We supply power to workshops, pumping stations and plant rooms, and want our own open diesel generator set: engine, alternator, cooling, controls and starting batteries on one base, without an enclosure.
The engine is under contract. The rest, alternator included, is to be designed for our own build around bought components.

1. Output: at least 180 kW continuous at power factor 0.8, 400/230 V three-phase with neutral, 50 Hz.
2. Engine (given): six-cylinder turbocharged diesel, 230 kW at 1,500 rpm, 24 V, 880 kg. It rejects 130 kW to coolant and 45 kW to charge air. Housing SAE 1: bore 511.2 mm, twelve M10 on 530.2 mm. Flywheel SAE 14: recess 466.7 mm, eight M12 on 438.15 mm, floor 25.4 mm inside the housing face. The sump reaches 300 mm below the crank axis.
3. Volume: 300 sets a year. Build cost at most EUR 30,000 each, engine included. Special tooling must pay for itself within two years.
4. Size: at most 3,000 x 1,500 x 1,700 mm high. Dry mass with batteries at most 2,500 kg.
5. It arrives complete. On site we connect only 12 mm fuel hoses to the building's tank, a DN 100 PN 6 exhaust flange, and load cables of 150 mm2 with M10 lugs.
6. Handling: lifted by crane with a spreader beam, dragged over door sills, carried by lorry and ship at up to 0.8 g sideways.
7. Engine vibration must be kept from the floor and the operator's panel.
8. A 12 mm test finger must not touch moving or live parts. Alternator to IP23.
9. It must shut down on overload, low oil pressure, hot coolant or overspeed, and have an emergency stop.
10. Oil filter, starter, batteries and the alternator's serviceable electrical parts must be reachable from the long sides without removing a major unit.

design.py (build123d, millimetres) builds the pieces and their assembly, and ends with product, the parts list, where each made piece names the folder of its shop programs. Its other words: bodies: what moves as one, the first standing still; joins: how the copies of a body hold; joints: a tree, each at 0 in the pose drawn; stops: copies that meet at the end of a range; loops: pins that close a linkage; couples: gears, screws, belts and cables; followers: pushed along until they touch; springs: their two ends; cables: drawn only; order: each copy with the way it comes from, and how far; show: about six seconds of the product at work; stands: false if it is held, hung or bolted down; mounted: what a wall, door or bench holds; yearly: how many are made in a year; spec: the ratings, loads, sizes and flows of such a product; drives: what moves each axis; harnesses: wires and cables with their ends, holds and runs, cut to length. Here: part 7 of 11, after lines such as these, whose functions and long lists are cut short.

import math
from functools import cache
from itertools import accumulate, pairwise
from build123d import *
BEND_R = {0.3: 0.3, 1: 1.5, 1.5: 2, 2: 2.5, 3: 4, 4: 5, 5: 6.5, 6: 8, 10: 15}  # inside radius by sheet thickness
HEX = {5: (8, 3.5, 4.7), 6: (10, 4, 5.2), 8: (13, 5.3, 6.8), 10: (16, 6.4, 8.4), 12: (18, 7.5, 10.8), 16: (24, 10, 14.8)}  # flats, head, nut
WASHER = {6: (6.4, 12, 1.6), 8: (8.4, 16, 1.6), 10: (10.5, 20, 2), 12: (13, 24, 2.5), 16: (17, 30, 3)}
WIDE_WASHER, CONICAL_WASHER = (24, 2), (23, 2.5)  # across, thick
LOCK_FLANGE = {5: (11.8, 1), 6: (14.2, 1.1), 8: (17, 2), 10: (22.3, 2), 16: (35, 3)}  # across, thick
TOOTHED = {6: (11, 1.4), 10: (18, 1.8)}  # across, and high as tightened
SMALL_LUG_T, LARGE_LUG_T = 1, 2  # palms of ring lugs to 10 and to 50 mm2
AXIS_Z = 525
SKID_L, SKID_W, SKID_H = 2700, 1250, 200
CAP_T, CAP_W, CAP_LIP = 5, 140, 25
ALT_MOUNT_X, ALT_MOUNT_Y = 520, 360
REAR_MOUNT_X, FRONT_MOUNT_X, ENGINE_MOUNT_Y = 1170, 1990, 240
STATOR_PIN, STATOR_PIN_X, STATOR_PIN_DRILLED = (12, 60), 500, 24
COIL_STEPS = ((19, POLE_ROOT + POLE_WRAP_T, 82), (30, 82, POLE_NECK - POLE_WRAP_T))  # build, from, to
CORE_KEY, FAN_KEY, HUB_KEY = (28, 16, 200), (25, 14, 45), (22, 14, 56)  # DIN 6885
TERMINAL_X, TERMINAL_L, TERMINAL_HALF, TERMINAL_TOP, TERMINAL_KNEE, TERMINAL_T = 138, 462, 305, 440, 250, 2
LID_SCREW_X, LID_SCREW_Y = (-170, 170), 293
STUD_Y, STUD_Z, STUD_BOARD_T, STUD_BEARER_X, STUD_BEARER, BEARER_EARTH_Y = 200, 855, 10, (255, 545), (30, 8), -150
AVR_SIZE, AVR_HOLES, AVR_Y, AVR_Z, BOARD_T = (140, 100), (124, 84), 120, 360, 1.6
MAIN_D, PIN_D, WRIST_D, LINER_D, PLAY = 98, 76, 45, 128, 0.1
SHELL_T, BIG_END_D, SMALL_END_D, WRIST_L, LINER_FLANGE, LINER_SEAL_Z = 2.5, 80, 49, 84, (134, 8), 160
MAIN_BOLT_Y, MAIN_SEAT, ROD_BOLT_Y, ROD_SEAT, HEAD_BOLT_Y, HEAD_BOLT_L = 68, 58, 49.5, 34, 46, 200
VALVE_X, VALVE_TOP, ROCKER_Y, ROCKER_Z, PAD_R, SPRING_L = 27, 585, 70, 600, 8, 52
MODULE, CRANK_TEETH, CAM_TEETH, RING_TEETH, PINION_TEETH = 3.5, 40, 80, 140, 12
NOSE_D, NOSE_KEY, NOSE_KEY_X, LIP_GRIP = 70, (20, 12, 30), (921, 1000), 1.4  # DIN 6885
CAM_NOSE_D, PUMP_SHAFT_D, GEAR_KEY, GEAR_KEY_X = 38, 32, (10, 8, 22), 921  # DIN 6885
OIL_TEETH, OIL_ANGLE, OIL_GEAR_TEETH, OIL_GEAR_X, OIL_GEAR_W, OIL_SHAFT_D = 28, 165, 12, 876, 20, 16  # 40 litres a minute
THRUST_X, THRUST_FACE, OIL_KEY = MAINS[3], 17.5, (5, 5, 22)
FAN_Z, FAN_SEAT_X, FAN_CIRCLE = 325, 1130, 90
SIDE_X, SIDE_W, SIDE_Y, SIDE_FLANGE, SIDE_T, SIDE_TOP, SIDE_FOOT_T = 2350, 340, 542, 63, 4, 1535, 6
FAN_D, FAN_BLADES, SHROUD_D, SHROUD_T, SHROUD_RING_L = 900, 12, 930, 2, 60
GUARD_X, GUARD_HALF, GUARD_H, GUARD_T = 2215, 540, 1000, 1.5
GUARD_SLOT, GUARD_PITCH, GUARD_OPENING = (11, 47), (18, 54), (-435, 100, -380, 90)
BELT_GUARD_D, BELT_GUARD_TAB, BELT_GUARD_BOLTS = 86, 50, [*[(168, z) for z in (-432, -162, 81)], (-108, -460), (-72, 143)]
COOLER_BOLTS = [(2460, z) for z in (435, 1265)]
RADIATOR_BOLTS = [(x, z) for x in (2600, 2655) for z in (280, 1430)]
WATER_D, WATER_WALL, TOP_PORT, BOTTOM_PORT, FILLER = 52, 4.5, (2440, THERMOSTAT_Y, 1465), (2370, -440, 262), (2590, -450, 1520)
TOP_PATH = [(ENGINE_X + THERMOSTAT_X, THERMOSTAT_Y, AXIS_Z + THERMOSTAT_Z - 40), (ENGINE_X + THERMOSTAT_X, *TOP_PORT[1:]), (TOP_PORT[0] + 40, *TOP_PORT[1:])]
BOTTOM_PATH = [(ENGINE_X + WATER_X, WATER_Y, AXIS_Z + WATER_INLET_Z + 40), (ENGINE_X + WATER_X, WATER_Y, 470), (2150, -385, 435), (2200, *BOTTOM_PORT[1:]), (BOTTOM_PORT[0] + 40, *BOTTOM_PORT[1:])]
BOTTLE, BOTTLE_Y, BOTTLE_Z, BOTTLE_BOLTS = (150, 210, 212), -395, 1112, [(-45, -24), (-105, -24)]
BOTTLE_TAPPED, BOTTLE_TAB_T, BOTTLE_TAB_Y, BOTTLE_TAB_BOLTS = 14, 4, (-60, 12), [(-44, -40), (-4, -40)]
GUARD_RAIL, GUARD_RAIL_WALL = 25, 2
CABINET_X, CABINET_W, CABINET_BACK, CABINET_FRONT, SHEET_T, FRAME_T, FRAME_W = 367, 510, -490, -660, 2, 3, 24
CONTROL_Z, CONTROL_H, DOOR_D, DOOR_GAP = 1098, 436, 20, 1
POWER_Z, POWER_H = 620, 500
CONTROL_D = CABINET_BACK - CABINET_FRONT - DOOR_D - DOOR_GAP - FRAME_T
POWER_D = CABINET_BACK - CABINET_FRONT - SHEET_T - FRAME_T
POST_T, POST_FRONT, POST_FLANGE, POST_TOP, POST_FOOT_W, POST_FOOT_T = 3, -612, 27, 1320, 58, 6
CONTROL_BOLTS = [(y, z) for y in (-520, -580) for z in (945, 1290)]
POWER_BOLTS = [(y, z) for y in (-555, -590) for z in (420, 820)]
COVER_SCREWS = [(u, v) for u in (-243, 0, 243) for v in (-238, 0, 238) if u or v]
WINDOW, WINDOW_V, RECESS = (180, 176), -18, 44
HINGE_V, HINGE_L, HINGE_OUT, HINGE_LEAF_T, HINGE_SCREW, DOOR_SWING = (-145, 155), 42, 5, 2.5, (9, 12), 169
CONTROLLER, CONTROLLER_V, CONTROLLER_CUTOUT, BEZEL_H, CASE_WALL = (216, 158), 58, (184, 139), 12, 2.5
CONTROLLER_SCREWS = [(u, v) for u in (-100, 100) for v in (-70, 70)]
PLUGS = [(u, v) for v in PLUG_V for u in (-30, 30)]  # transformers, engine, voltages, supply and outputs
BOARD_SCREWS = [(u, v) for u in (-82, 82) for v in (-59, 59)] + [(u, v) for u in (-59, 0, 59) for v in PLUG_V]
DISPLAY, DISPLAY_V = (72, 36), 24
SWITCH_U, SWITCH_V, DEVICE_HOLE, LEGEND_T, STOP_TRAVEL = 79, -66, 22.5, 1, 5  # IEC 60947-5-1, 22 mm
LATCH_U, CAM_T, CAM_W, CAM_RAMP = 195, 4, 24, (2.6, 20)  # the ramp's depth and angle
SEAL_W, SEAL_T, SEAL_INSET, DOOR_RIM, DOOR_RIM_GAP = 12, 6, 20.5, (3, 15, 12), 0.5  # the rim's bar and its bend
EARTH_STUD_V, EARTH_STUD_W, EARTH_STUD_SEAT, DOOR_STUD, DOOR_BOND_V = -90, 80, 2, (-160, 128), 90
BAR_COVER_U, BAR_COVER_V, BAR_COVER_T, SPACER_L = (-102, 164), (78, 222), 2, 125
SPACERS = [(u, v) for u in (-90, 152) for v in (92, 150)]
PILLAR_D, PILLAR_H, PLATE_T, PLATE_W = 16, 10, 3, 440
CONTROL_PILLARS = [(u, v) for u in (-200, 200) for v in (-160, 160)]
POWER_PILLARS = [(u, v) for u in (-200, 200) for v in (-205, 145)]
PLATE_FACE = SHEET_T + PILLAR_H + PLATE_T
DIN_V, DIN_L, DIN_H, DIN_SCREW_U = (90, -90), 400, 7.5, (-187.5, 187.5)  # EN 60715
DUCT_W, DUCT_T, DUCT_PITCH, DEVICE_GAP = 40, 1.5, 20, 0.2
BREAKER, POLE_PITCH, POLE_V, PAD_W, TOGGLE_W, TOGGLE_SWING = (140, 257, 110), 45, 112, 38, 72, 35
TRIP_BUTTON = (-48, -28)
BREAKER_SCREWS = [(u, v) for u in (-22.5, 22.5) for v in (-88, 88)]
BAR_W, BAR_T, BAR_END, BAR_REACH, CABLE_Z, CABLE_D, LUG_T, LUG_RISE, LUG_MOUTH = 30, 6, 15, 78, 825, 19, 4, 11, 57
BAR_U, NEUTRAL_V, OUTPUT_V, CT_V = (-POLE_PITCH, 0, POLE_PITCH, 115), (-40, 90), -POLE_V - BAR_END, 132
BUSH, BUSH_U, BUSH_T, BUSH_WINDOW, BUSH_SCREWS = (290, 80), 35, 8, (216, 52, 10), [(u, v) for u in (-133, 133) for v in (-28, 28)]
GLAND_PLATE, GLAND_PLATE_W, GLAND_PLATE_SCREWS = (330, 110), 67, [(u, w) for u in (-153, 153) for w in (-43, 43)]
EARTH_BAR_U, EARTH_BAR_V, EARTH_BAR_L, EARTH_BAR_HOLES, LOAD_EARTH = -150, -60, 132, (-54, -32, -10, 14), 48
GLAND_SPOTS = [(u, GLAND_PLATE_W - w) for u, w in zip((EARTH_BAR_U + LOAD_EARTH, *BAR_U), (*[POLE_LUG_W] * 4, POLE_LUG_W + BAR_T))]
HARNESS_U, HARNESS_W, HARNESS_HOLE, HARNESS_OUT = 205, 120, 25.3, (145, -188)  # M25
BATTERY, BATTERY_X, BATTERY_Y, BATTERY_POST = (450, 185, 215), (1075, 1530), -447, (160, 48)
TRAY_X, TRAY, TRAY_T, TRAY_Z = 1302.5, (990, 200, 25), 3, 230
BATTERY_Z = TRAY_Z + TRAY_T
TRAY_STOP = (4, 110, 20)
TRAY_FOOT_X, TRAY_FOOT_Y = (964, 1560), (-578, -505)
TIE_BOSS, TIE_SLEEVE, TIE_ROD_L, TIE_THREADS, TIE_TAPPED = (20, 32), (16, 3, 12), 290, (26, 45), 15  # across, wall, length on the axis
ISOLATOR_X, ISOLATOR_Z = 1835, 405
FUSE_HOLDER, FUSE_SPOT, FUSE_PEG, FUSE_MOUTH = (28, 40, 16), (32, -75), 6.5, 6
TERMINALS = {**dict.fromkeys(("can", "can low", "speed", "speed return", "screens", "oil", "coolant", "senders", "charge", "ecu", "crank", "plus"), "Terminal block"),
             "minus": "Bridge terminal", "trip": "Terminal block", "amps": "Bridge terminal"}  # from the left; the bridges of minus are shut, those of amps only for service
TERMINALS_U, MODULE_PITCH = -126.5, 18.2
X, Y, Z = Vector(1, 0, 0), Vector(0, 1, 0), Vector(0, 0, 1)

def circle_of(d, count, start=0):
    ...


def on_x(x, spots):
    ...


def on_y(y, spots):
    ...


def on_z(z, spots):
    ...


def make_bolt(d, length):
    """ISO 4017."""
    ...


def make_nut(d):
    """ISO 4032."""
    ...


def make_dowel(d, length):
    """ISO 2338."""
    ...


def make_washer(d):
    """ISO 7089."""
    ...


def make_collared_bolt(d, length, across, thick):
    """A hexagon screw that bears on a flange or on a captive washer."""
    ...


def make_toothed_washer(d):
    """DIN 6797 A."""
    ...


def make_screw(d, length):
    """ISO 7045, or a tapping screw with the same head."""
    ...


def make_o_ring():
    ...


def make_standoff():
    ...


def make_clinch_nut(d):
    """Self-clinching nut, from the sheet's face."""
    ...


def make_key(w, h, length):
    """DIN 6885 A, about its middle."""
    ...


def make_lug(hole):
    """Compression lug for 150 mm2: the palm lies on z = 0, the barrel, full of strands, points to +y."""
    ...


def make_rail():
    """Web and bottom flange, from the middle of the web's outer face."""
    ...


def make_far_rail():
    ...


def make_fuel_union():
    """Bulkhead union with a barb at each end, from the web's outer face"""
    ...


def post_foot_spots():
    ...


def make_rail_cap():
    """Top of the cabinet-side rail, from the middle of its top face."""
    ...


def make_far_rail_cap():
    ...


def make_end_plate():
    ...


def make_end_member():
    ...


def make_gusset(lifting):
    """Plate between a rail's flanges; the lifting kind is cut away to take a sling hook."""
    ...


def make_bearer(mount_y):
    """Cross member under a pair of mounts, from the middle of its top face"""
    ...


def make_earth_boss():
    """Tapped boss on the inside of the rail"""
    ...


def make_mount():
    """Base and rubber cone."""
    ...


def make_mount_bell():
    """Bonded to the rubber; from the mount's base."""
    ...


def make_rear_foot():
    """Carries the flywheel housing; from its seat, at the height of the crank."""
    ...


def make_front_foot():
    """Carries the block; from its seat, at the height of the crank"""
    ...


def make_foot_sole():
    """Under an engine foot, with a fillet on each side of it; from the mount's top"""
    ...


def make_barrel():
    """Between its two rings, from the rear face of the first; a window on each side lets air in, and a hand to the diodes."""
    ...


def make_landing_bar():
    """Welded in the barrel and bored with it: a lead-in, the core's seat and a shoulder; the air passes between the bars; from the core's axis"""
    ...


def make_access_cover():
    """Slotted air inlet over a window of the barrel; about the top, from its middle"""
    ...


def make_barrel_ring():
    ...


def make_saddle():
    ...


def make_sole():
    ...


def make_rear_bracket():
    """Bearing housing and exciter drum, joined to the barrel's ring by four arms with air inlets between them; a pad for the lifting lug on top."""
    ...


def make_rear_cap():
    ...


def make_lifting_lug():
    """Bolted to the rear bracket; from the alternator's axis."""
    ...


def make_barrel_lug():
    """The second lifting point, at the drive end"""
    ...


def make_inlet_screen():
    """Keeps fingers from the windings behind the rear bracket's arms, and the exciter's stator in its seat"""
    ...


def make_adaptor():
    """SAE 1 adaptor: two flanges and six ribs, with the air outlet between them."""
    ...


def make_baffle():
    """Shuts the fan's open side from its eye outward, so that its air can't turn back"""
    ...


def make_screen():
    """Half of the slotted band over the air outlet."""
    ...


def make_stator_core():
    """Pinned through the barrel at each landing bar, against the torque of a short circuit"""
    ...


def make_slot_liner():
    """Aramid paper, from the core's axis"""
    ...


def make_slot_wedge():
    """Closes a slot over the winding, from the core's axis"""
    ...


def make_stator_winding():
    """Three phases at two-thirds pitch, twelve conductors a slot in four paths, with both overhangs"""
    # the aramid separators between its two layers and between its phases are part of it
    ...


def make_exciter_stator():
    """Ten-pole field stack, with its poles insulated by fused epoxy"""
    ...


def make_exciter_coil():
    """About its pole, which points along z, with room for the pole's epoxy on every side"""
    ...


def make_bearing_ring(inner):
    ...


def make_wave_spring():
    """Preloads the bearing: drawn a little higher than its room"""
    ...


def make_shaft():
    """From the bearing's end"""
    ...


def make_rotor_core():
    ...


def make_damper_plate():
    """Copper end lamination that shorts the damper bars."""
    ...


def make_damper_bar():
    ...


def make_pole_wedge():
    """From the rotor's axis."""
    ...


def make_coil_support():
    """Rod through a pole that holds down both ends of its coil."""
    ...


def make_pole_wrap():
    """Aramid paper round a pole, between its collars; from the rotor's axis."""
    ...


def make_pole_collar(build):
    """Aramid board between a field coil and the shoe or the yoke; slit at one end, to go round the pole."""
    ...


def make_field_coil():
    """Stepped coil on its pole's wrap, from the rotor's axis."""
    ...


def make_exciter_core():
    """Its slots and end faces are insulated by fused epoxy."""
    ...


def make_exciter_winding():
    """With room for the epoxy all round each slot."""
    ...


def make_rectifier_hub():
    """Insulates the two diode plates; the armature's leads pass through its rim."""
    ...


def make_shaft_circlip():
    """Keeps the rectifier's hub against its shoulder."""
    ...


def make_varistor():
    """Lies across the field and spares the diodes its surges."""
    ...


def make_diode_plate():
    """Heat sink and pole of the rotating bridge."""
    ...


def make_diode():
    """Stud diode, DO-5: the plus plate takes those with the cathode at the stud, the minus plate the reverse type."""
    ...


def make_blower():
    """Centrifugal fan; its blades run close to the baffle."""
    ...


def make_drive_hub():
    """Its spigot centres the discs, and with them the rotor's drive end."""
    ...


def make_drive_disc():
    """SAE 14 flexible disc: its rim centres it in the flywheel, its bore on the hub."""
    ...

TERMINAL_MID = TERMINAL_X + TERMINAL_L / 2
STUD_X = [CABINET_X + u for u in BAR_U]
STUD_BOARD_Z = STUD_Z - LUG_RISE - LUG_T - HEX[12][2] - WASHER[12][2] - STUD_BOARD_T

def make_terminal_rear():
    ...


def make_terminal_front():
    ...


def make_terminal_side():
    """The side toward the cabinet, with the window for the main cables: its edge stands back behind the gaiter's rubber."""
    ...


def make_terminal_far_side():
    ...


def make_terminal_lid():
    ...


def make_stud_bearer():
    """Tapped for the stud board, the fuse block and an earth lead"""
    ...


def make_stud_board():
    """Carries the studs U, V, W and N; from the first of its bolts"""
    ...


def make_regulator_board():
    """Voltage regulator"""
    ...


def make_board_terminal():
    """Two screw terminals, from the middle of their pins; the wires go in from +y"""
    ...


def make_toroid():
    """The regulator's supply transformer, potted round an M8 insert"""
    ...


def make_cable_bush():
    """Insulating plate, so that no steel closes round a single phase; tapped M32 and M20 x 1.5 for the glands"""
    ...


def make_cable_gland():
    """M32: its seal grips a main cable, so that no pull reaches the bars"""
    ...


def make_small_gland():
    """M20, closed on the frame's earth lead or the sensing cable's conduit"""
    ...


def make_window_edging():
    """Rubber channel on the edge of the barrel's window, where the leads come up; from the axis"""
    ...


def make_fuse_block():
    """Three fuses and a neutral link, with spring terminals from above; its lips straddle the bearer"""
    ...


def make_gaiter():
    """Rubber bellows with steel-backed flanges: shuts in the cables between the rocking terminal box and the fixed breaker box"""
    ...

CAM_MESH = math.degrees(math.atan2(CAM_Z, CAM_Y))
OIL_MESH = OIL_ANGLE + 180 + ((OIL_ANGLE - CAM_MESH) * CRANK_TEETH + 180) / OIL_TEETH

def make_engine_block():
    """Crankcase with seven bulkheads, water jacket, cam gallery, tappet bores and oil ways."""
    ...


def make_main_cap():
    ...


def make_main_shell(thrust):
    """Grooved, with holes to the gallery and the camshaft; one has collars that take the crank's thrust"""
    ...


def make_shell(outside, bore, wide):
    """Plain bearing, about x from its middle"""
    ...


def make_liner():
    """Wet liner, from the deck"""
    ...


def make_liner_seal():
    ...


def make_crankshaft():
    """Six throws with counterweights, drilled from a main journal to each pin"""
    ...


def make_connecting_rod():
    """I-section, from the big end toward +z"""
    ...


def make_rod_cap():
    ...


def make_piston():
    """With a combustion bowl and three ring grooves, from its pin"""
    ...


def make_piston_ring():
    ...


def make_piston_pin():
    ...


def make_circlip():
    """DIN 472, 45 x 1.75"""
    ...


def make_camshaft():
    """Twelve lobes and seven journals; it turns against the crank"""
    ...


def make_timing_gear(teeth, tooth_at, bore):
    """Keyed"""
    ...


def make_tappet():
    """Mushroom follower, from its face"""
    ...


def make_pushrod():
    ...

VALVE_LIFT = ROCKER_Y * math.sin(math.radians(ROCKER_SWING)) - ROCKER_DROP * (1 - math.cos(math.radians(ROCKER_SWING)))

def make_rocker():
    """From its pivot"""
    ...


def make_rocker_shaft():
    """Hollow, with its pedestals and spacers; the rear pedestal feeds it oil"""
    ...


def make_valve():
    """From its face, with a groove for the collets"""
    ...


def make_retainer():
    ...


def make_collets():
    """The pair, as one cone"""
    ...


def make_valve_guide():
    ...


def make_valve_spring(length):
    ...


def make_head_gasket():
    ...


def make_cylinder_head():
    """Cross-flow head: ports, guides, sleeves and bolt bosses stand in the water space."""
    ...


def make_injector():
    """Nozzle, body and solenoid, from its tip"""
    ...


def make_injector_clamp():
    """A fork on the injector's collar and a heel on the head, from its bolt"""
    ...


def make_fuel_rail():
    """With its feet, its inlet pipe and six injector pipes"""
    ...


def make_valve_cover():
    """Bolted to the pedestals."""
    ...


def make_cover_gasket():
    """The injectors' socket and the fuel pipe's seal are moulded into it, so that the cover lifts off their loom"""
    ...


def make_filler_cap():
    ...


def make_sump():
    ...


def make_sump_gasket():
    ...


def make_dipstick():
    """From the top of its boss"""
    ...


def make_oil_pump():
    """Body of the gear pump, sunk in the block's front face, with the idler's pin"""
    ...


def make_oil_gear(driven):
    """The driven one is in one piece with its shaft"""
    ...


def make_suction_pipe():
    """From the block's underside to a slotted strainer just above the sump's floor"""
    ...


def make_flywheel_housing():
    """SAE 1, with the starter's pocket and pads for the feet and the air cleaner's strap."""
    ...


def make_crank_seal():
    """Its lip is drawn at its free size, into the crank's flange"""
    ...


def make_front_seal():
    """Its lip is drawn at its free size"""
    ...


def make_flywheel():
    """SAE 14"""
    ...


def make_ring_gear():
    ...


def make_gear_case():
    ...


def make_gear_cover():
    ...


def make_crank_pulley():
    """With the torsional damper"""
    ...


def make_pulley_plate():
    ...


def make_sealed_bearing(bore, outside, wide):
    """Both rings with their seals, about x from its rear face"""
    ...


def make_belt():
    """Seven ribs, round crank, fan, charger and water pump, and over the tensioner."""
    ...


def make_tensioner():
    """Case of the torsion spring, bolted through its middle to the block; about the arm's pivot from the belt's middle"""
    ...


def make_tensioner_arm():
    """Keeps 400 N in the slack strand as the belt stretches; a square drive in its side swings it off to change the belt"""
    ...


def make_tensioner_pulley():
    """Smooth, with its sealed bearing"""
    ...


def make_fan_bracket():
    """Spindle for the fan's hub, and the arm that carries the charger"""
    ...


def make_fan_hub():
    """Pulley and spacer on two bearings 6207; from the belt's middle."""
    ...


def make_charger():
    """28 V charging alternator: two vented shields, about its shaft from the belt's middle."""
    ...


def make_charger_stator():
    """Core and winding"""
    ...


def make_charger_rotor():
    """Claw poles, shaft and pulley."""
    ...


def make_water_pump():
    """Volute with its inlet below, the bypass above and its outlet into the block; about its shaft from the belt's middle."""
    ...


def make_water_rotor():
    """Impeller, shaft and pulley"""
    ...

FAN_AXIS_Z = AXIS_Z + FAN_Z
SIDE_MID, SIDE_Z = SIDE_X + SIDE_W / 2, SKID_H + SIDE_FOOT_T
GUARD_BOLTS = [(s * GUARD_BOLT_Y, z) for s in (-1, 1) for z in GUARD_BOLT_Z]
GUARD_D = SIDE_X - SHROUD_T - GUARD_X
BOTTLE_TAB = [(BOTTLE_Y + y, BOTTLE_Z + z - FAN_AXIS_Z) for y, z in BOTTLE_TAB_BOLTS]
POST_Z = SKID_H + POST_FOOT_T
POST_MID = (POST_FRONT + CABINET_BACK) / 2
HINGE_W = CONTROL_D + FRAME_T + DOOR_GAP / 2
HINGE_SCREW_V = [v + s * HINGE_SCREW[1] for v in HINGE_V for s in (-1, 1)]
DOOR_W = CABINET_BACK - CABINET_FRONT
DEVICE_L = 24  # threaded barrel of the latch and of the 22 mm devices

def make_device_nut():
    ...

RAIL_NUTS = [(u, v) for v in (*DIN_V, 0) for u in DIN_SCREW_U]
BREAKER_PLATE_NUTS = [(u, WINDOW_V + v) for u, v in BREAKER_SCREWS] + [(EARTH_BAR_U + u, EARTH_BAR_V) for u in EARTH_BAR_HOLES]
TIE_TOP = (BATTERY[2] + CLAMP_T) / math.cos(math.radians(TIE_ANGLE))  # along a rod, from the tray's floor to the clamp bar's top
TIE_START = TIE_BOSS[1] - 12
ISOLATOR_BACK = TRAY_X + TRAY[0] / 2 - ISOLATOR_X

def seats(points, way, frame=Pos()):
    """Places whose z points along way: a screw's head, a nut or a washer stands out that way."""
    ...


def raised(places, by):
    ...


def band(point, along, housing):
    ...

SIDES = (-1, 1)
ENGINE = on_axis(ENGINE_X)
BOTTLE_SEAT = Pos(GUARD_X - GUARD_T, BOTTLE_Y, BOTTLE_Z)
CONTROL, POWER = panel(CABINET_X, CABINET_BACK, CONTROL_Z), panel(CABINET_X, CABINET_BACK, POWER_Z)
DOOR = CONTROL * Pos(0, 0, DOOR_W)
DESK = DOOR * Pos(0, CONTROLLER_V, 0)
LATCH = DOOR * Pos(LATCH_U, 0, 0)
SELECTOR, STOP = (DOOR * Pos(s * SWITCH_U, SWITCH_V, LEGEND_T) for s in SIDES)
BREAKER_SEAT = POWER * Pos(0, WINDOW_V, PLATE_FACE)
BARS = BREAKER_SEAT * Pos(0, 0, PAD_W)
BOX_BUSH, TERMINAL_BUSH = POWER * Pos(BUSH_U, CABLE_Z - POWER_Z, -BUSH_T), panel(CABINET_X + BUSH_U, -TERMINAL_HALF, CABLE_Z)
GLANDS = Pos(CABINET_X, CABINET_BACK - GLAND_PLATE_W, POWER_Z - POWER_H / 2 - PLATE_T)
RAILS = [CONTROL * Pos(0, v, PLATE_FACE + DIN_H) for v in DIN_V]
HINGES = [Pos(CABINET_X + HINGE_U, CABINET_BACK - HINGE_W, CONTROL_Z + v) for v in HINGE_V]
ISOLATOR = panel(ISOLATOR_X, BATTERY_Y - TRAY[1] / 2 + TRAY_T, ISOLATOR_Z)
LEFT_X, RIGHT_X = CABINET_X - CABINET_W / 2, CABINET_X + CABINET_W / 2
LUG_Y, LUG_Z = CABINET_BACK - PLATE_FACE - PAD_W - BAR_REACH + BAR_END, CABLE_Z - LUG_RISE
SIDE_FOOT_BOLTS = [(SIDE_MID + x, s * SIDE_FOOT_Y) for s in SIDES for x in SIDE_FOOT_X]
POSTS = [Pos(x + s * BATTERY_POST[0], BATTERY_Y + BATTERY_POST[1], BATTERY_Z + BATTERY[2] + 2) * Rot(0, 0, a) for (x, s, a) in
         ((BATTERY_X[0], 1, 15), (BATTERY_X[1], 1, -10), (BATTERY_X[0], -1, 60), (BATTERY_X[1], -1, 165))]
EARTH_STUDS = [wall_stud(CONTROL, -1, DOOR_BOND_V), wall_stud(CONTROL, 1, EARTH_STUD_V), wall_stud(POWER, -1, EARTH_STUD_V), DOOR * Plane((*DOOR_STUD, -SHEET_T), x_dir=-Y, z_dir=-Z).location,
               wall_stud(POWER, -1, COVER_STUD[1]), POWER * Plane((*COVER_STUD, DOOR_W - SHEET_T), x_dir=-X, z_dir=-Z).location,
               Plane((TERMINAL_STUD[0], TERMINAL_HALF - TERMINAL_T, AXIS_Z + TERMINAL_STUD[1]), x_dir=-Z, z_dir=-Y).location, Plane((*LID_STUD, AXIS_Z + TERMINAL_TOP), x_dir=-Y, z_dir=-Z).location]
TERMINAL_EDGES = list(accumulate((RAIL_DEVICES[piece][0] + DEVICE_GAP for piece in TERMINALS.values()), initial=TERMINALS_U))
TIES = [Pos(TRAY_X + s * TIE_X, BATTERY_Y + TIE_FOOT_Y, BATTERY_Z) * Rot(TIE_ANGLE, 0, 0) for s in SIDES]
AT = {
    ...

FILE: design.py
    "Radiator foot bolt": seats(on_z(SKID_H - CAP_T, SIDE_FOOT_BOLTS), -Z),
    "Radiator foot washer": (side_seats := seats(on_z(SIDE_Z, SIDE_FOOT_BOLTS), Z)),
    "Radiator foot nut": raised(side_seats, WASHER[12][2]),
    **dict.fromkeys(["Charge cooler", "Radiator core"], [Pos(SIDE_X, 0, 0)]),
    "Core bolt": [p for s in SIDES for p in seats(on_y(s * (SIDE_Y + SIDE_T), COOLER_BOLTS + RADIATOR_BOLTS), Y * s)],
    "Radiator cap": [Pos(*FILLER)],
    "Shroud": [Pos(SIDE_X, 0, FAN_AXIS_Z)],
    "Shroud ring": [Pos(SIDE_X - SHROUD_T - SHROUD_RING_L, 0, FAN_AXIS_Z)],
    "Guard face": [Pos(GUARD_X, 0, FAN_AXIS_Z)],
    "Guard side": [Pos(GUARD_X, s * GUARD_HALF, FAN_AXIS_Z) * Rot(90 + 90 * s, 0, 0) for s in SIDES],
    "Guard lid": [Pos(GUARD_X, 0, FAN_AXIS_Z + s * (GUARD_H - GUARD_T) / 2) for s in SIDES],
    "Guard rail": [Pos(GUARD_X + GUARD_RAIL / 2, 0, FAN_AXIS_Z + z) for z in (GUARD_OPENING[2] - GUARD_RAIL / 2, GUARD_OPENING[3] + GUARD_RAIL / 2, BOTTLE_TAB[0][1])],
    "Belt guard": (belt_guard := [Pos(GUARD_X - GUARD_T, 0, FAN_AXIS_Z)]),
    "Belt guard bolt": seats(on_x(-GUARD_T, BELT_GUARD_BOLTS), -X, belt_guard[0]),
    "Grille": (grille := [Pos(SIDE_X + SIDE_W, 0, FAN_AXIS_Z)]),
    "Guard bolt": seats(on_x(GUARD_D - GUARD_T, GUARD_BOLTS), -X, Pos(GUARD_X, 0, FAN_AXIS_Z)) + seats(on_x(GUARD_T, GUARD_BOLTS), X, grille[0]),
    "Grille nut": seats(on_x(-SIDE_T, GUARD_BOLTS), -X, grille[0]) + seats(on_x(SIDE_T, GUARD_BOLTS), X, Pos(SIDE_X, 0, FAN_AXIS_Z)),
    "Fan": (fan := [ENGINE * Pos(FAN_SEAT_X, 0, FAN_Z)]),
    "Fan bolt": seats(on_x(5, circle_of(FAN_CIRCLE, 6)), X, fan[0]),
    "Top hose": [Pos(*TOP_PATH[0])],
    "Bottom hose": [Pos(*BOTTOM_PATH[0])],
    "Water clamp": [band(Vector(TOP_PATH[0]) + Z * 15, Z, -Y), band(Vector(TOP_PATH[-1]) - X * 15, X, Z), band(Vector(BOTTOM_PATH[0]) - Z * 14, Z, -Y), band(Vector(BOTTOM_PATH[-1]) - X * 15, X, -Y)],
    **dict.fromkeys(["Bottle", "Bottle bracket"], [BOTTLE_SEAT]),
    "Bottle bolt": seats(on_z(-BOTTLE_TAB_T, BOTTLE_BOLTS), -Z, BOTTLE_SEAT),
    "Bottle bracket bolt": seats(on_x(-BOTTLE_TAB_T, BOTTLE_TAB_BOLTS), -X, BOTTLE_SEAT),
    "Bottle bracket nut": seats(on_x(GUARD_T + GUARD_RAIL, BOTTLE_TAB_BOLTS), X, BOTTLE_SEAT),
    # cabinet
    "Left post": [Pos(LEFT_X, CABINET_BACK, POST_Z)],
    "Right post": [Pos(RIGHT_X, CABINET_BACK, POST_Z)],
    "Post gusset": [Pos(x, CABINET_BACK - POST_T / 2, POST_Z) * Rot(0, 0, a) for x, a in ((LEFT_X - POST_T, 0), (RIGHT_X + POST_T, 180))],
    "Post foot": [Pos(x, POST_MID, SKID_H + POST_FOOT_T / 2) * Rot(0, a, 0) for x, a in ((LEFT_X, 0), (RIGHT_X, 180))],
    "Post bolt": seats(on_z(SKID_H - CAP_T, post_foot_spots()), -Z),
    "Box bolt": seats(on_x(LEFT_X - POST_T, CONTROL_BOLTS + POWER_BOLTS), -X) + seats(on_x(RIGHT_X + POST_T, CONTROL_BOLTS + POWER_BOLTS), X),
    "Post nut": seats(on_z(POST_Z, post_foot_spots()), Z) + seats(on_x(LEFT_X + SHEET_T, CONTROL_BOLTS + POWER_BOLTS), X) + seats(on_x(RIGHT_X - SHEET_T, CONTROL_BOLTS + POWER_BOLTS), -X),
    "Control box": [CONTROL],
    "Control frame": raised([CONTROL], CONTROL_D),
    "Door rim": raised([CONTROL], CONTROL_D + FRAME_T),
    "Breaker box": [POWER],
    "Breaker box frame": raised([POWER], POWER_D),
    "Pillar": (pillars := [CONTROL * Pos(u, v, SHEET_T) for u, v in CONTROL_PILLARS] + [POWER * Pos(u, v, SHEET_T) for u, v in POWER_PILLARS]),
    "Earth stud": EARTH_STUDS,
    "Bonding nut": raised(bond_seats := raised(EARTH_STUDS, EARTH_STUD_SEAT + SMALL_LUG_T), TOOTHED[6][1]),
    "Plate screw": raised(pillars, PILLAR_H + PLATE_T),
    "Control plate": raised([CONTROL], PLATE_FACE),
    "Breaker plate": raised([POWER], PLATE_FACE),
    "Breaker cover": raised([POWER], POWER_D + FRAME_T),
    "Breaker recess": [POWER * Pos(0, WINDOW_V, POWER_D + FRAME_T - RECESS)],
    "Cover screw": [POWER * Pos(u, v, DOOR_W) for u, v in COVER_SCREWS],
    "Door": [DOOR],
    "Door seal": raised([DOOR], -SHEET_T - SEAL_T),
    "Box hinge leaf": HINGES,
    "Door hinge leaf": HINGES,
    "Hinge bar": (hinge_bars := [Pos(LEFT_X + SHEET_T, CABINET_BACK - HINGE_W + way * HINGE_SCREW[0], CONTROL_Z) for way in (1, -1)]),  # in the box, in the door
    "Hinge screw": [p for place in hinge_bars for p in seats([(-SHEET_T - HINGE_LEAF_T, 0, v) for v in HINGE_SCREW_V], -X, place)],
    **dict.fromkeys(["Latch body", "Latch knob"], [LATCH]),
    "Latch nut": seats([(0, 0, -SHEET_T)], -Z, LATCH),
    "Latch cam": raised([LATCH], -DEVICE_L),
    "Cam screw": seats([(0, 0, -DEVICE_L - CAM_T)], -Z, LATCH),
    "Legend plate": raised([SELECTOR, STOP], -LEGEND_T),
    "Selector body": [SELECTOR],
    "Selector knob": [SELECTOR * Rot(0, 0, 45)],
    **dict.fromkeys(["Stop button body", "Stop button"], [STOP]),
    "Contact block": [p * Pos(0, 0, -LEGEND_T - SHEET_T) * Rot(180, 0, 0) for p in (SELECTOR, STOP)],
    **dict.fromkeys(["Controller bezel", "Keypad"], [DESK]),
    "Display": [DESK * Pos(0, DISPLAY_V, 0)],
    "Controller board": raised([DESK], -BOARD_T),
    "Controller plug": [DESK * Plane((u, v, -BOARD_T), x_dir=X * math.copysign(1, -v), z_dir=-Z).location for u, v in PLUGS],
    "Board screw": seats(on_z(-BOARD_T, BOARD_SCREWS), -Z, DESK),
    "Controller case": raised([DESK], -SHEET_T),
    "Case screw": seats(on_z(-SHEET_T - CASE_WALL, CONTROLLER_SCREWS), -Z, DESK),
    "DIN rail": raised(RAILS, -DIN_H),
    "Rail screw": [p * Pos(u, 0, 1 - DIN_H) for p in RAILS for u in DIN_SCREW_U] + [CONTROL * Pos(u, 0, PLATE_FACE + 1.5) for u in DIN_SCREW_U],  # both rails, and the duct
    "Miniature breaker": (modules := [RAILS[0] * Pos(-160 + MODULE_PITCH * k, 0, 0) for k in range(7)]),
    "Relay": [RAILS[0] * Pos(40 + 32 * k, 0, 0) for k in range(3)],
    **{piece: [RAILS[1] * Pos((left + right) / 2, 0, 0) for (left, right), kind in zip(pairwise(TERMINAL_EDGES), TERMINALS.values()) if kind == piece] for piece in TERMINALS.values()},
    "End stop": [RAILS[row] * Pos(u, 0, 0) for row, u in ((0, -173.2), (0, -37.6), (0, 20), (0, 124), (1, TERMINAL_EDGES[0] - 4.1), (1, TERMINAL_EDGES[-1] + 4.1))],
    "Wire duct": raised([CONTROL], PLATE_FACE),
    "Duct cover": raised([CONTROL], PLATE_FACE + DUCT_W),
    "Loom carrier": raised([DOOR], -SHEET_T),
    "Breaker": [BREAKER_SEAT],
    "Breaker toggle": [BREAKER_SEAT * Pos(0, 0, TOGGLE_W) * Rot(TOGGLE_SWING / 2, 0, 0)],
    "Trip button": [BREAKER_SEAT * Pos(*TRIP_BUTTON, BREAKER[2])],
    "Breaker screw": [BREAKER_SEAT * Pos(u, v, BREAKER[2] - 28) for u, v in BREAKER_SCREWS],
    "Line bar": (poles := [BARS * Pos(u, 0, 0) for u in BAR_U[:3]]),
    "Current transformer": [p * Pos(0, CT_V, 0) for p in poles],
    "Transformer screw": [p * Pos(0, CT_V + 19, BAR_T + 30) for p in poles],
    "Neutral bar": [BARS * Pos(BAR_U[3], 0, 0)],
    "Insulator": (insulators := [BREAKER_SEAT * Pos(BAR_U[3], v, 0) for v in NEUTRAL_V]),
    "Insulator bolt": [p * Pos(0, 0, -PLATE_T) * Rot(180, 0, 0) for p in insulators],
    "Neutral bolt": raised(neutral_lug := raised(insulators[:1], PAD_W + BAR_T), LARGE_LUG_T) + raised(insulators[1:], PAD_W + BAR_T),
    "Bearer earth bolt": raised(bearer_lug := [Pos(STUD_BEARER_X[1], BEARER_EARTH_Y, STUD_BOARD_Z)], LARGE_LUG_T),

    "Bar lug": (lugs := [Pos(x, LUG_Y, LUG_Z) for x in STUD_X]),
    "Pole washer": (pole_seats := [p * Pos(0, POLE_V, BAR_T) for p in poles]) + (load_seats := [p * Pos(0, -POLE_V, 0) for p in poles]) + raised(lugs, LUG_T),
    "Pole bolt": raised(pole_seats, CONICAL_WASHER[1]) + raised(lugs, LUG_T + CONICAL_WASHER[1]),
    "Load bolt": raised(load_seats, CONICAL_WASHER[1]),  # the load's lugs go under these, on the breaker's own pads
    "Lug nut": [p * Pos(0, 0, -BAR_T) * Rot(180, 0, 0) for p in lugs],
    "Earth bar": (earth_bar := [POWER * Pos(EARTH_BAR_U, EARTH_BAR_V, PLATE_FACE)]),
    "Load earth stud": seats([(LOAD_EARTH, 0, -PLATE_T)], -Z, earth_bar[0]),
    "Load earth nut": [earth_bar[0] * Pos(LOAD_EARTH, 0, BAR_T + k * HEX[10][2]) for k in (0, 1)],  # the lug goes between them
    "Earth bar bolt": raised(way_seats := raised((earth_ways := [earth_bar[0] * Pos(u, 0, BAR_T) for u in EARTH_BAR_HOLES])[:2], SMALL_LUG_T) + raised(earth_ways[2:], LARGE_LUG_T), TOOTHED[6][1]),
    "Bonding washer": bond_seats + way_seats,
    "Cover spacer": (spacers := [POWER * Pos(u, v, PLATE_FACE) for u, v in SPACERS]),
    "Bar cover": raised([POWER], PLATE_FACE + SPACER_L),
    "Spacer screw": [p * Pos(0, 0, -PLATE_T) * Rot(180, 0, 0) for p in spacers] + raised(spacers, SPACER_L + BAR_COVER_T),
    "Gland plate": [GLANDS],
    "Gland plate screw": seats(on_z(0, GLAND_PLATE_SCREWS), -Z, GLANDS),
    "Clinch nut": [
        *seats(on_z(-TERMINAL_T, BUSH_SCREWS), -Z, TERMINAL_BUSH) + seats(on_z(BUSH_T + SHEET_T, BUSH_SCREWS), Z, BOX_BUSH),  # gaiter
        *seats([(TERMINAL_MID + x, s * LID_SCREW_Y, AXIS_Z + TERMINAL_TOP - TERMINAL_T) for s in SIDES for x in LID_SCREW_X], -Z),  # terminal box lid
        *seats(on_z(PLATE_T + SHEET_T, GLAND_PLATE_SCREWS), Z, GLANDS),  # gland plate
        *seats(on_z(PLATE_FACE - PLATE_T, RAIL_NUTS), -Z, CONTROL),  # rails and duct
    ],
    "Panel nut": [
        *seats(on_x(GUARD_T, BELT_GUARD_BOLTS), X, belt_guard[0]),  # belt guard
        *seats(on_z(POWER_D, COVER_SCREWS), -Z, POWER),  # breaker cover
        *seats(on_z(PLATE_FACE - PLATE_T, BREAKER_PLATE_NUTS), -Z, POWER),  # breaker and earth bar
    ],
    "Gland blank": [GLANDS * Pos(u, v, 0) for u, v in GLAND_SPOTS],
    "Link grommet": [Pos(CABINET_X + HARNESS_U, CABINET_BACK - HARNESS_W, POWER_Z + POWER_H / 2 - SHEET_T)],
    "Conduit gland": seats([(*HARNESS_OUT, 0)], -Z, CONTROL),
    "Gland nut": [CONTROL * Pos(*HARNESS_OUT, SHEET_T)],
    # batteries
    "Battery tray": [Pos(TRAY_X, BATTERY_Y, TRAY_Z)],
    "Tray stop": [Pos(TRAY_X + k * (BATTERY_X[1] - BATTERY_X[0]), BATTERY_Y, BATTERY_Z) for k in (-1, 0, 1)]
    + [Pos(x, BATTERY_Y + TRAY[1] / 2 - TRAY_T - TRAY_STOP[0] / 2, BATTERY_Z + BEND_R[TRAY_T]) * Rot(0, 0, 90) for x in BATTERY_X],
    "Tie boss": TIES,
    "Tray foot": [Pos(x, BATTERY_Y, SKID_H) for x in TRAY_FOOT_X],
    "Tray bolt": [Pos(x, y, SKID_H + TRAY_T) for x in TRAY_FOOT_X for y in TRAY_FOOT_Y],
    "Tray nut": seats([(x, y, SKID_H - CAP_T) for x in TRAY_FOOT_X for y in TRAY_FOOT_Y], -Z),
    "Battery": [Pos(x, BATTERY_Y, BATTERY_Z) for x in BATTERY_X],
    "Clamp bar": [Pos(TRAY_X, BATTERY_Y - BATTERY[1] / 2, BATTERY_Z + BATTERY[2])],
    "Tie sleeve": raised(TIES, TIE_TOP),
    "Tie rod": raised(TIES, TIE_START),
    "Tie washer": raised(TIES, TIE_TOP + TIE_SLEEVE[2]),
    "Tie nut": raised(TIES, TIE_TOP + TIE_SLEEVE[2] + WASHER[8][2]) + raised(TIES, TIE_BOSS[1]),
    **dict.fromkeys(["Positive clamp", "Red boot"], POSTS[:2]),
    **dict.fromkeys(["Negative clamp", "Black boot"], POSTS[2:]),
    "Isolator bracket": (isolator_bracket := [Pos(ISOLATOR_X, BATTERY_Y - TRAY[1] / 2, ISOLATOR_Z)]),
    "Feed fuse": [isolator_bracket[0] * Plane((ISOLATOR_BACK + TRAY_T, *FUSE_SPOT), x_dir=-Z, z_dir=X).location],
    **dict.fromkeys(["Isolator", "Isolator key"], [ISOLATOR]),
    "Isolator nut": raised([ISOLATOR], TRAY_T),
}

# A standard part that serves in several places has one line in the parts list.
SHARED = {
    "Bolt M6x12": ("Cap screw", "Belt guard bolt"),
    "Bolt M6x40": ("V band bolt", "Bottle bracket bolt"),
    "Bolt M8x16": ("Transformer bolt", "Box bolt"),
    "Bolt M8x20": ("Stud board bolt", "Cleaner bolt"),
    "Bolt M10x16": ("Mount bolt", "Fuel clip bolt", "Harness clip bolt"),
    "Bolt M10x25": ("Strap bolt", "Bellows bolt", "Stay bolt", "Fan bolt"),
    "Flange screw M16x45": ("Rear foot bolt", "Engine mount bolt"),
    "Screw M5x10": ("Lid screw", "Rail screw", "Gland plate screw", "Fuse block screw"),
    "Screw M6x12": ("Screen screw", "Plate screw", "Clip screw"),
    "Washer M12": ("Disc washer", "Radiator foot washer"),
    "Flange nut M8": ("Grille nut", "Post nut"),
    "Lock nut M22": ("Union nut", "Latch nut", "Isolator nut"),
}
AT |= {part: [place for use in uses for place in AT[use]] for part, uses in SHARED.items()}

if __name__ == "__main__":
    assembly = Compound(children=[
        *[place * make_rail() for place in AT["Rail"]],  # Rail
        *[place * make_far_rail() for place in AT["Far rail"]],  # Far rail
        *[place * make_rail_cap() for place in AT["Rail cap"]],  # Rail cap
        *[place * make_far_rail_cap() for place in AT["Far rail cap"]],  # Far rail cap
        *[place * make_end_plate() for place in AT["End plate"]],  # End plate
        *[place * make_end_member() for place in AT["End member"]],  # End member
        *[place * make_gusset(False) for place in AT["Gusset"]],  # Gusset
        *[place * make_gusset(True) for place in AT["Lifting gusset"]],  # Lifting gusset
        *[place * make_bearer(ALT_MOUNT_Y) for place in AT["Alternator bearer"]],  # Alternator bearer
        *[place * make_bearer(ENGINE_MOUNT_Y) for place in AT["Engine bearer"]],  # Engine bearer
        *[place * make_earth_boss() for place in AT["Earth boss"]],  # Earth boss
        *[place * make_toothed_washer(10) for place in AT["Earth washer"]],  # Earth washer
        *[place * make_bolt(10, 16) for place in AT["Earth bolt"]],  # Earth bolt
        *[place * make_fuel_union() for place in AT["Fuel union"]],  # Fuel union
        *[place * make_device_nut() for place in AT["Lock nut M22"]],  # Lock nut M22
        *[place * make_mount() for place in AT["Mount"]],  # Mount
        *[place * make_mount_bell() for place in AT["Mount bell"]],  # Mount bell
        *[place * make_bolt(10, 16) for place in AT["Bolt M10x16"]],  # Bolt M10x16
        *[place * make_collared_bolt(16, 35, *LOCK_FLANGE[16]) for place in AT["Foot bolt"]],  # Foot bolt
        *[place * make_rear_foot() for place in AT["Rear foot"]],  # Rear foot
        *[place * make_collared_bolt(16, 45, *LOCK_FLANGE[16]) for place in AT["Flange screw M16x45"]],  # Flange screw M16x45
        *[place * make_front_foot() for place in AT["Front foot"]],  # Front foot
        *[place * make_foot_sole() for place in AT["Foot sole"]],  # Foot sole
        *[place * make_bolt(12, 40) for place in AT["Front foot bolt"]],  # Front foot bolt
        *[place * make_barrel() for place in AT["Barrel"]],  # Barrel
        *[place * make_barrel_ring() for place in AT["Barrel ring"]],  # Barrel ring
        *[place * make_landing_bar() for place in AT["Landing bar"]],  # Landing bar
        *[place * make_saddle() for place in AT["Saddle"]],  # Saddle
        *[place * make_sole() for place in AT["Sole"]],  # Sole
        *[place * make_stator_core() for place in AT["Stator core"]],  # Stator core
        *[place * make_dowel(*STATOR_PIN) for place in AT["Stator pin"]],  # Stator pin
        *[place * make_stator_winding() for place in AT["Stator winding"]],  # Stator winding
        *[place * make_slot_liner() for place in AT["Slot liner"]],  # Slot liner
        *[place * make_slot_wedge() for place in AT["Slot wedge"]],  # Slot wedge
        *[place * make_rear_bracket() for place in AT["Rear bracket"]],  # Rear bracket
        *[place * make_bolt(10, 45) for place in AT["Bracket bolt"]],  # Bracket bolt
        *[place * make_rear_cap() for place in AT["Rear cap"]],  # Rear cap
        *[place * make_bolt(6, 12) for place in AT["Bolt M6x12"]],  # Bolt M6x12
        *[place * make_lifting_lug() for place in AT["Lifting lug"]],  # Lifting lug
        *[place * make_bolt(16, 30) for place in AT["Lifting lug bolt"]],  # Lifting lug bolt
        *[place * make_barrel_lug() for place in AT["Barrel lug"]],  # Barrel lug
        *[place * make_inlet_screen() for place in AT["Inlet screen"]],  # Inlet screen
        *[place * make_access_cover() for place in AT["Access cover"]],  # Access cover
        *[place * make_exciter_stator() for place in AT["Exciter stator"]],  # Exciter stator
        *[place * make_exciter_coil() for place in AT["Exciter coil"]],  # Exciter coil
        *[place * make_bearing_ring(False) for place in AT["Bearing outer ring"]],  # Bearing outer ring
        *[place * make_bearing_ring(True) for place in AT["Bearing inner ring"]],  # Bearing inner ring
        *[place * make_o_ring() for place in AT["Bearing O-ring"]],  # Bearing O-ring
        *[place * make_wave_spring() for place in AT["Wave spring"]],  # Wave spring
        *[place * make_adaptor() for place in AT["Adaptor"]],  # Adaptor
        *[place * make_baffle() for place in AT["Baffle"]],  # Baffle
        *[place * make_bolt(10, 35) for place in AT["Adaptor bolt"]],  # Adaptor bolt
        *[place * make_screen() for place in AT["Screen"]],  # Screen
        *[place * make_screw(6, 12) for place in AT["Screw M6x12"]],  # Screw M6x12
        *[place * make_shaft() for place in AT["Shaft"]],  # Shaft
        *[place * make_key(*CORE_KEY) for place in AT["Core key"]],  # Core key
        *[place * make_key(*FAN_KEY) for place in AT["Fan key"]],  # Fan key
        *[place * make_key(*HUB_KEY) for place in AT["Hub key"]],  # Hub key
        *[place * make_rotor_core() for place in AT["Rotor core"]],  # Rotor core
        *[place * make_damper_plate() for place in AT["Damper plate"]],  # Damper plate
        *[place * make_damper_bar() for place in AT["Damper bar"]],  # Damper bar
        *[place * make_field_coil() for place in AT["Field coil"]],  # Field coil
        *[place * make_pole_wrap() for place in AT["Pole wrap"]],  # Pole wrap
        *[place * make_pole_collar(COIL_STEPS[0][0]) for place in AT["Root collar"]],  # Root collar
        *[place * make_pole_collar(COIL_STEPS[-1][0]) for place in AT["Shoe collar"]],  # Shoe collar
        *[place * make_coil_support() for place in AT["Coil support"]],  # Coil support
        *[place * make_pole_wedge() for place in AT["Pole wedge"]],  # Pole wedge
        *[place * make_exciter_core() for place in AT["Exciter core"]],  # Exciter core
        *[place * make_exciter_winding() for place in AT["Exciter winding"]],  # Exciter winding
        *[place * make_rectifier_hub() for place in AT["Rectifier hub"]],  # Rectifier hub
        *[place * make_shaft_circlip() for place in AT["Rectifier circlip"]],  # Rectifier circlip
        *[place * make_diode_plate() for place in AT["Diode plate"]],  # Diode plate
        *[place * make_diode() for place in AT["Diode"]],  # Diode
        *[place * make_diode() for place in AT["Reverse diode"]],  # Reverse diode
        *[place * make_collared_bolt(6, 20, *LOCK_FLANGE[6]) for place in AT["Diode plate screw"]],  # Diode plate screw
        *[place * make_varistor() for place in AT["Varistor"]],  # Varistor
        *[place * make_bolt(6, 25) for place in AT["Varistor screw"]],  # Varistor screw
        *[place * make_blower() for place in AT["Alternator fan"]],  # Alternator fan
        *[place * make_drive_hub() for place in AT["Drive hub"]],  # Drive hub
        *[place * make_drive_disc() for place in AT["Drive disc"]],  # Drive disc
        *[place * make_washer(16) for place in AT["Hub washer"]],  # Hub washer
        *[place * make_bolt(16, 30) for place in AT["Hub bolt"]],  # Hub bolt
        *[place * make_washer(12) for place in AT["Washer M12"]],  # Washer M12
        *[place * make_bolt(12, 30) for place in AT["Disc bolt"]],  # Disc bolt
        *[place * make_terminal_rear() for place in AT["Terminal box rear"]],  # Terminal box rear
        *[place * make_terminal_front() for place in AT["Terminal box front"]],  # Terminal box front
        *[place * make_terminal_side() for place in AT["Terminal box side"]],  # Terminal box side
        *[place * make_terminal_far_side() for place in AT["Terminal box far side"]],  # Terminal box far side
        *[place * make_terminal_lid() for place in AT["Terminal box lid"]],  # Terminal box lid
        *[place * make_screw(5, 10) for place in AT["Screw M5x10"]],  # Screw M5x10
        *[place * make_stud_bearer() for place in AT["Stud bearer"]],  # Stud bearer
        *[place * make_stud_board() for place in AT["Stud board"]],  # Stud board
        *[place * make_bolt(8, 20) for place in AT["Bolt M8x20"]],  # Bolt M8x20
        *[place * make_washer(12) for place in AT["Stud washer"]],  # Stud washer
        *[place * make_bolt(12, 50) for place in AT["Terminal stud"]],  # Terminal stud
        *[place * make_nut(12) for place in AT["Stud nut"]],  # Stud nut
        *[place * make_lug(13) for place in AT["Stud lug"]],  # Stud lug
        *[place * make_standoff() for place in AT["Regulator standoff"]],  # Regulator standoff
        *[place * make_regulator_board() for place in AT["Regulator board"]],  # Regulator board
        *[place * make_board_terminal() for place in AT["Regulator terminal"]],  # Regulator terminal
        *[place * make_screw(4, 8) for place in AT["Regulator screw"]],  # Regulator screw
        *[place * make_toroid() for place in AT["Regulator transformer"]],  # Regulator transformer
        *[place * make_bolt(8, 16) for place in AT["Bolt M8x16"]],  # Bolt M8x16
        *[place * make_cable_bush() for place in AT["Cable bush"]],  # Cable bush
        *[place * make_cable_gland() for place in AT["Cable gland"]],  # Cable gland
        *[place * make_small_gland() for place in AT["Small gland"]],  # Small gland
        *[place * make_window_edging() for place in AT["Window edging"]],  # Window edging
        *[place * make_fuse_block() for place in AT["Fuse block"]],  # Fuse block
        *[place * make_gaiter() for place in AT["Gaiter"]],  # Gaiter
        *[place * make_bolt(5, 20) for place in AT["Bush screw"]],  # Bush screw
        *[place * make_clinch_nut(5) for place in AT["Clinch nut"]],  # Clinch nut
        *[place * make_engine_block() for place in AT["Engine block"]],  # Engine block
        *[place * make_main_cap() for place in AT["Main cap"]],  # Main cap
        *[place * make_main_shell(False) for place in AT["Main shell"]],  # Main shell
        *[place * make_main_shell(True) for place in AT["Thrust shell"]],  # Thrust shell
        *[place * make_bolt(16, 100) for place in AT["Main bolt"]],  # Main bolt
        *[place * make_liner() for place in AT["Liner"]],  # Liner
        *[place * make_liner_seal() for place in AT["Liner seal"]],  # Liner seal
        *[place * make_crankshaft() for place in AT["Crankshaft"]],  # Crankshaft
        *[place * make_connecting_rod() for place in AT["Connecting rod"]],  # Connecting rod
        *[place * make_rod_cap() for place in AT["Rod cap"]],  # Rod cap
        *[place * make_bolt(12, 60) for place in AT["Rod bolt"]],  # Rod bolt
        *[place * make_shell(BIG_END_D, PIN_D + PLAY, 44) for place in AT["Rod shell"]],  # Rod shell
        *[place * make_shell(SMALL_END_D, WRIST_D + PLAY / 2, 40) for place in AT["Rod bush"]],  # Rod bush
        *[place * make_piston() for place in AT["Piston"]],  # Piston
        *[place * make_piston_pin() for place in AT["Piston pin"]],  # Piston pin
        *[place * make_circlip() for place in AT["Piston circlip"]],  # Piston circlip
        *[place * make_piston_ring() for place in AT["Piston ring"]],  # Piston ring
        *[place * make_camshaft() for place in AT["Camshaft"]],  # Camshaft
        *[place * make_timing_gear(CRANK_TEETH, CAM_MESH, NOSE_D) for place in AT["Crank gear"]],  # Crank gear
        *[place * make_key(*NOSE_KEY) for place in AT["Crank key"]],  # Crank key
        *[place * make_timing_gear(CAM_TEETH, CAM_MESH + 180 + 180 / CAM_TEETH, CAM_NOSE_D) for place in AT["Cam gear"]],  # Cam gear
        *[place * make_timing_gear(CRANK_TEETH, CAM_MESH + 180, PUMP_SHAFT_D) for place in AT["Pump gear"]],  # Pump gear
        *[place * make_key(*GEAR_KEY) for place in AT["Gear key"]],  # Gear key
        *[place * make_timing_gear(OIL_TEETH, OIL_MESH, OIL_SHAFT_D) for place in AT["Oil drive gear"]],  # Oil drive gear
        *[place * make_key(*OIL_KEY) for place in AT["Oil drive key"]],  # Oil drive key
        *[place * make_oil_gear(True) for place in AT["Oil pump gear"]],  # Oil pump gear
        *[place * make_oil_gear(False) for place in AT["Oil pump idler"]],  # Oil pump idler
        *[place * make_suction_pipe() for place in AT["Suction pipe"]],  # Suction pipe
        *[place * make_tappet() for place in AT["Tappet"]],  # Tappet
        *[place * make_pushrod() for place in AT["Pushrod"]],  # Pushrod
        *[place * make_rocker() for place in AT["Rocker"]],  # Rocker
        *[place * make_rocker_shaft() for place in AT["Rocker shaft"]],  # Rocker shaft
        *[place * make_valve() for place in AT["Valve"]],  # Valve
        *[place * make_retainer() for place in AT["Spring retainer"]],  # Spring retainer
        *[place * make_collets() for place in AT["Valve collets"]],  # Valve collets
        *[place * make_valve_guide() for place in AT["Valve guide"]],  # Valve guide
        *[place * make_valve_spring(SPRING_L) for place in AT["Valve spring"]],  # Valve spring
        *[place * make_valve_spring(SPRING_L - VALVE_LIFT) for place in AT["Pressed valve spring"]],  # Pressed valve spring
        *[place * make_head_gasket() for place in AT["Head gasket"]],  # Head gasket
        *[place * make_cylinder_head() for place in AT["Cylinder head"]],  # Cylinder head
        *[place * make_injector() for place in AT["Injector"]],  # Injector
        *[place * make_injector_clamp() for place in AT["Injector clamp"]],  # Injector clamp
        *[place * make_bolt(8, 40) for place in AT["Injector bolt"]],  # Injector bolt
        *[place * make_bolt(16, HEAD_BOLT_L) for place in AT["Head bolt"]],  # Head bolt
        *[place * make_cover_gasket() for place in AT["Cover gasket"]],  # Cover gasket
        *[place * make_bolt(8, 25) for place in AT["Engine bolt M8x25"]],  # Engine bolt M8x25
        *[place * make_filler_cap() for place in AT["Filler cap"]],  # Filler cap
        *[place * make_sump_gasket() for place in AT["Sump gasket"]],  # Sump gasket
        *[place * make_bolt(8, 20) for place in AT["Engine bolt M8x20"]],  # Engine bolt M8x20
        *[place * make_bolt(16, 12) for place in AT["Drain plug"]],  # Drain plug
        *[place * make_dipstick() for place in AT["Dipstick"]],  # Dipstick
        *[place * make_bolt(16, 70) for place in AT["Crank bolt"]],  # Crank bolt
        *[place * make_gear_cover() for place in AT["Gear cover"]],  # Gear cover
        *[place * make_front_seal() for place in AT["Front seal"]],  # Front seal
        *[place * make_bolt(8, 60) for place in AT["Gear case bolt"]],  # Gear case bolt
        *[place * make_pulley_plate() for place in AT["Pulley plate"]],  # Pulley plate
        *[place * make_bolt(10, 30) for place in AT["Engine bolt M10x30"]],  # Engine bolt M10x30
        *[place * make_fuel_rail() for place in AT["Fuel rail"]],  # Fuel rail
        *[place * make_valve_cover() for place in AT["Valve cover"]],  # Valve cover
        *[place * make_sump() for place in AT["Sump"]],  # Sump
        *[place * make_oil_pump() for place in AT["Oil pump"]],  # Oil pump
        *[place * make_flywheel_housing() for place in AT["Flywheel housing"]],  # Flywheel housing
        *[place * make_crank_seal() for place in AT["Crank seal"]],  # Crank seal
        *[place * make_flywheel() for place in AT["Flywheel"]],  # Flywheel
        *[place * make_ring_gear() for place in AT["Ring gear"]],  # Ring gear
        *[place * make_gear_case() for place in AT["Gear case"]],  # Gear case
        *[place * make_crank_pulley() for place in AT["Crank pulley"]],  # Crank pulley
        *[place * make_belt() for place in AT["Belt"]],  # Belt
        *[place * make_fan_bracket() for place in AT["Fan bracket"]],  # Fan bracket
        *[place * make_fan_hub() for place in AT["Fan hub"]],  # Fan hub
        *[place * make_sealed_bearing(35, 72, 17) for place in AT["Fan bearing"]],  # Fan bearing
        *[place * make_tensioner() for place in AT["Tensioner"]],  # Tensioner
        *[place * make_tensioner_arm() for place in AT["Tensioner arm"]],  # Tensioner arm
        *[place * make_tensioner_pulley() for place in AT["Tensioner pulley"]],  # Tensioner pulley
        *[place * make_charger() for place in AT["Charger"]],  # Charger
        *[place * make_charger_rotor() for place in AT["Charger rotor"]],  # Charger rotor
        *[place * make_charger_stator() for place in AT["Charger stator"]],  # Charger stator
        *[place * make_water_pump() for place in AT["Water pump"]],  # Water pump
        *[place * make_water_rotor() for place in AT["Water pump rotor"]],  # Water pump rotor
        *[place * make_sealed_bearing(20, 42, 12) for place in AT["Pulley shaft bearing"]],  # Pulley shaft bearing
        *[place * make_shell(30, 20 + PLAY / 2, 8) for place in AT["Water pump seal"]],  # Water pump seal
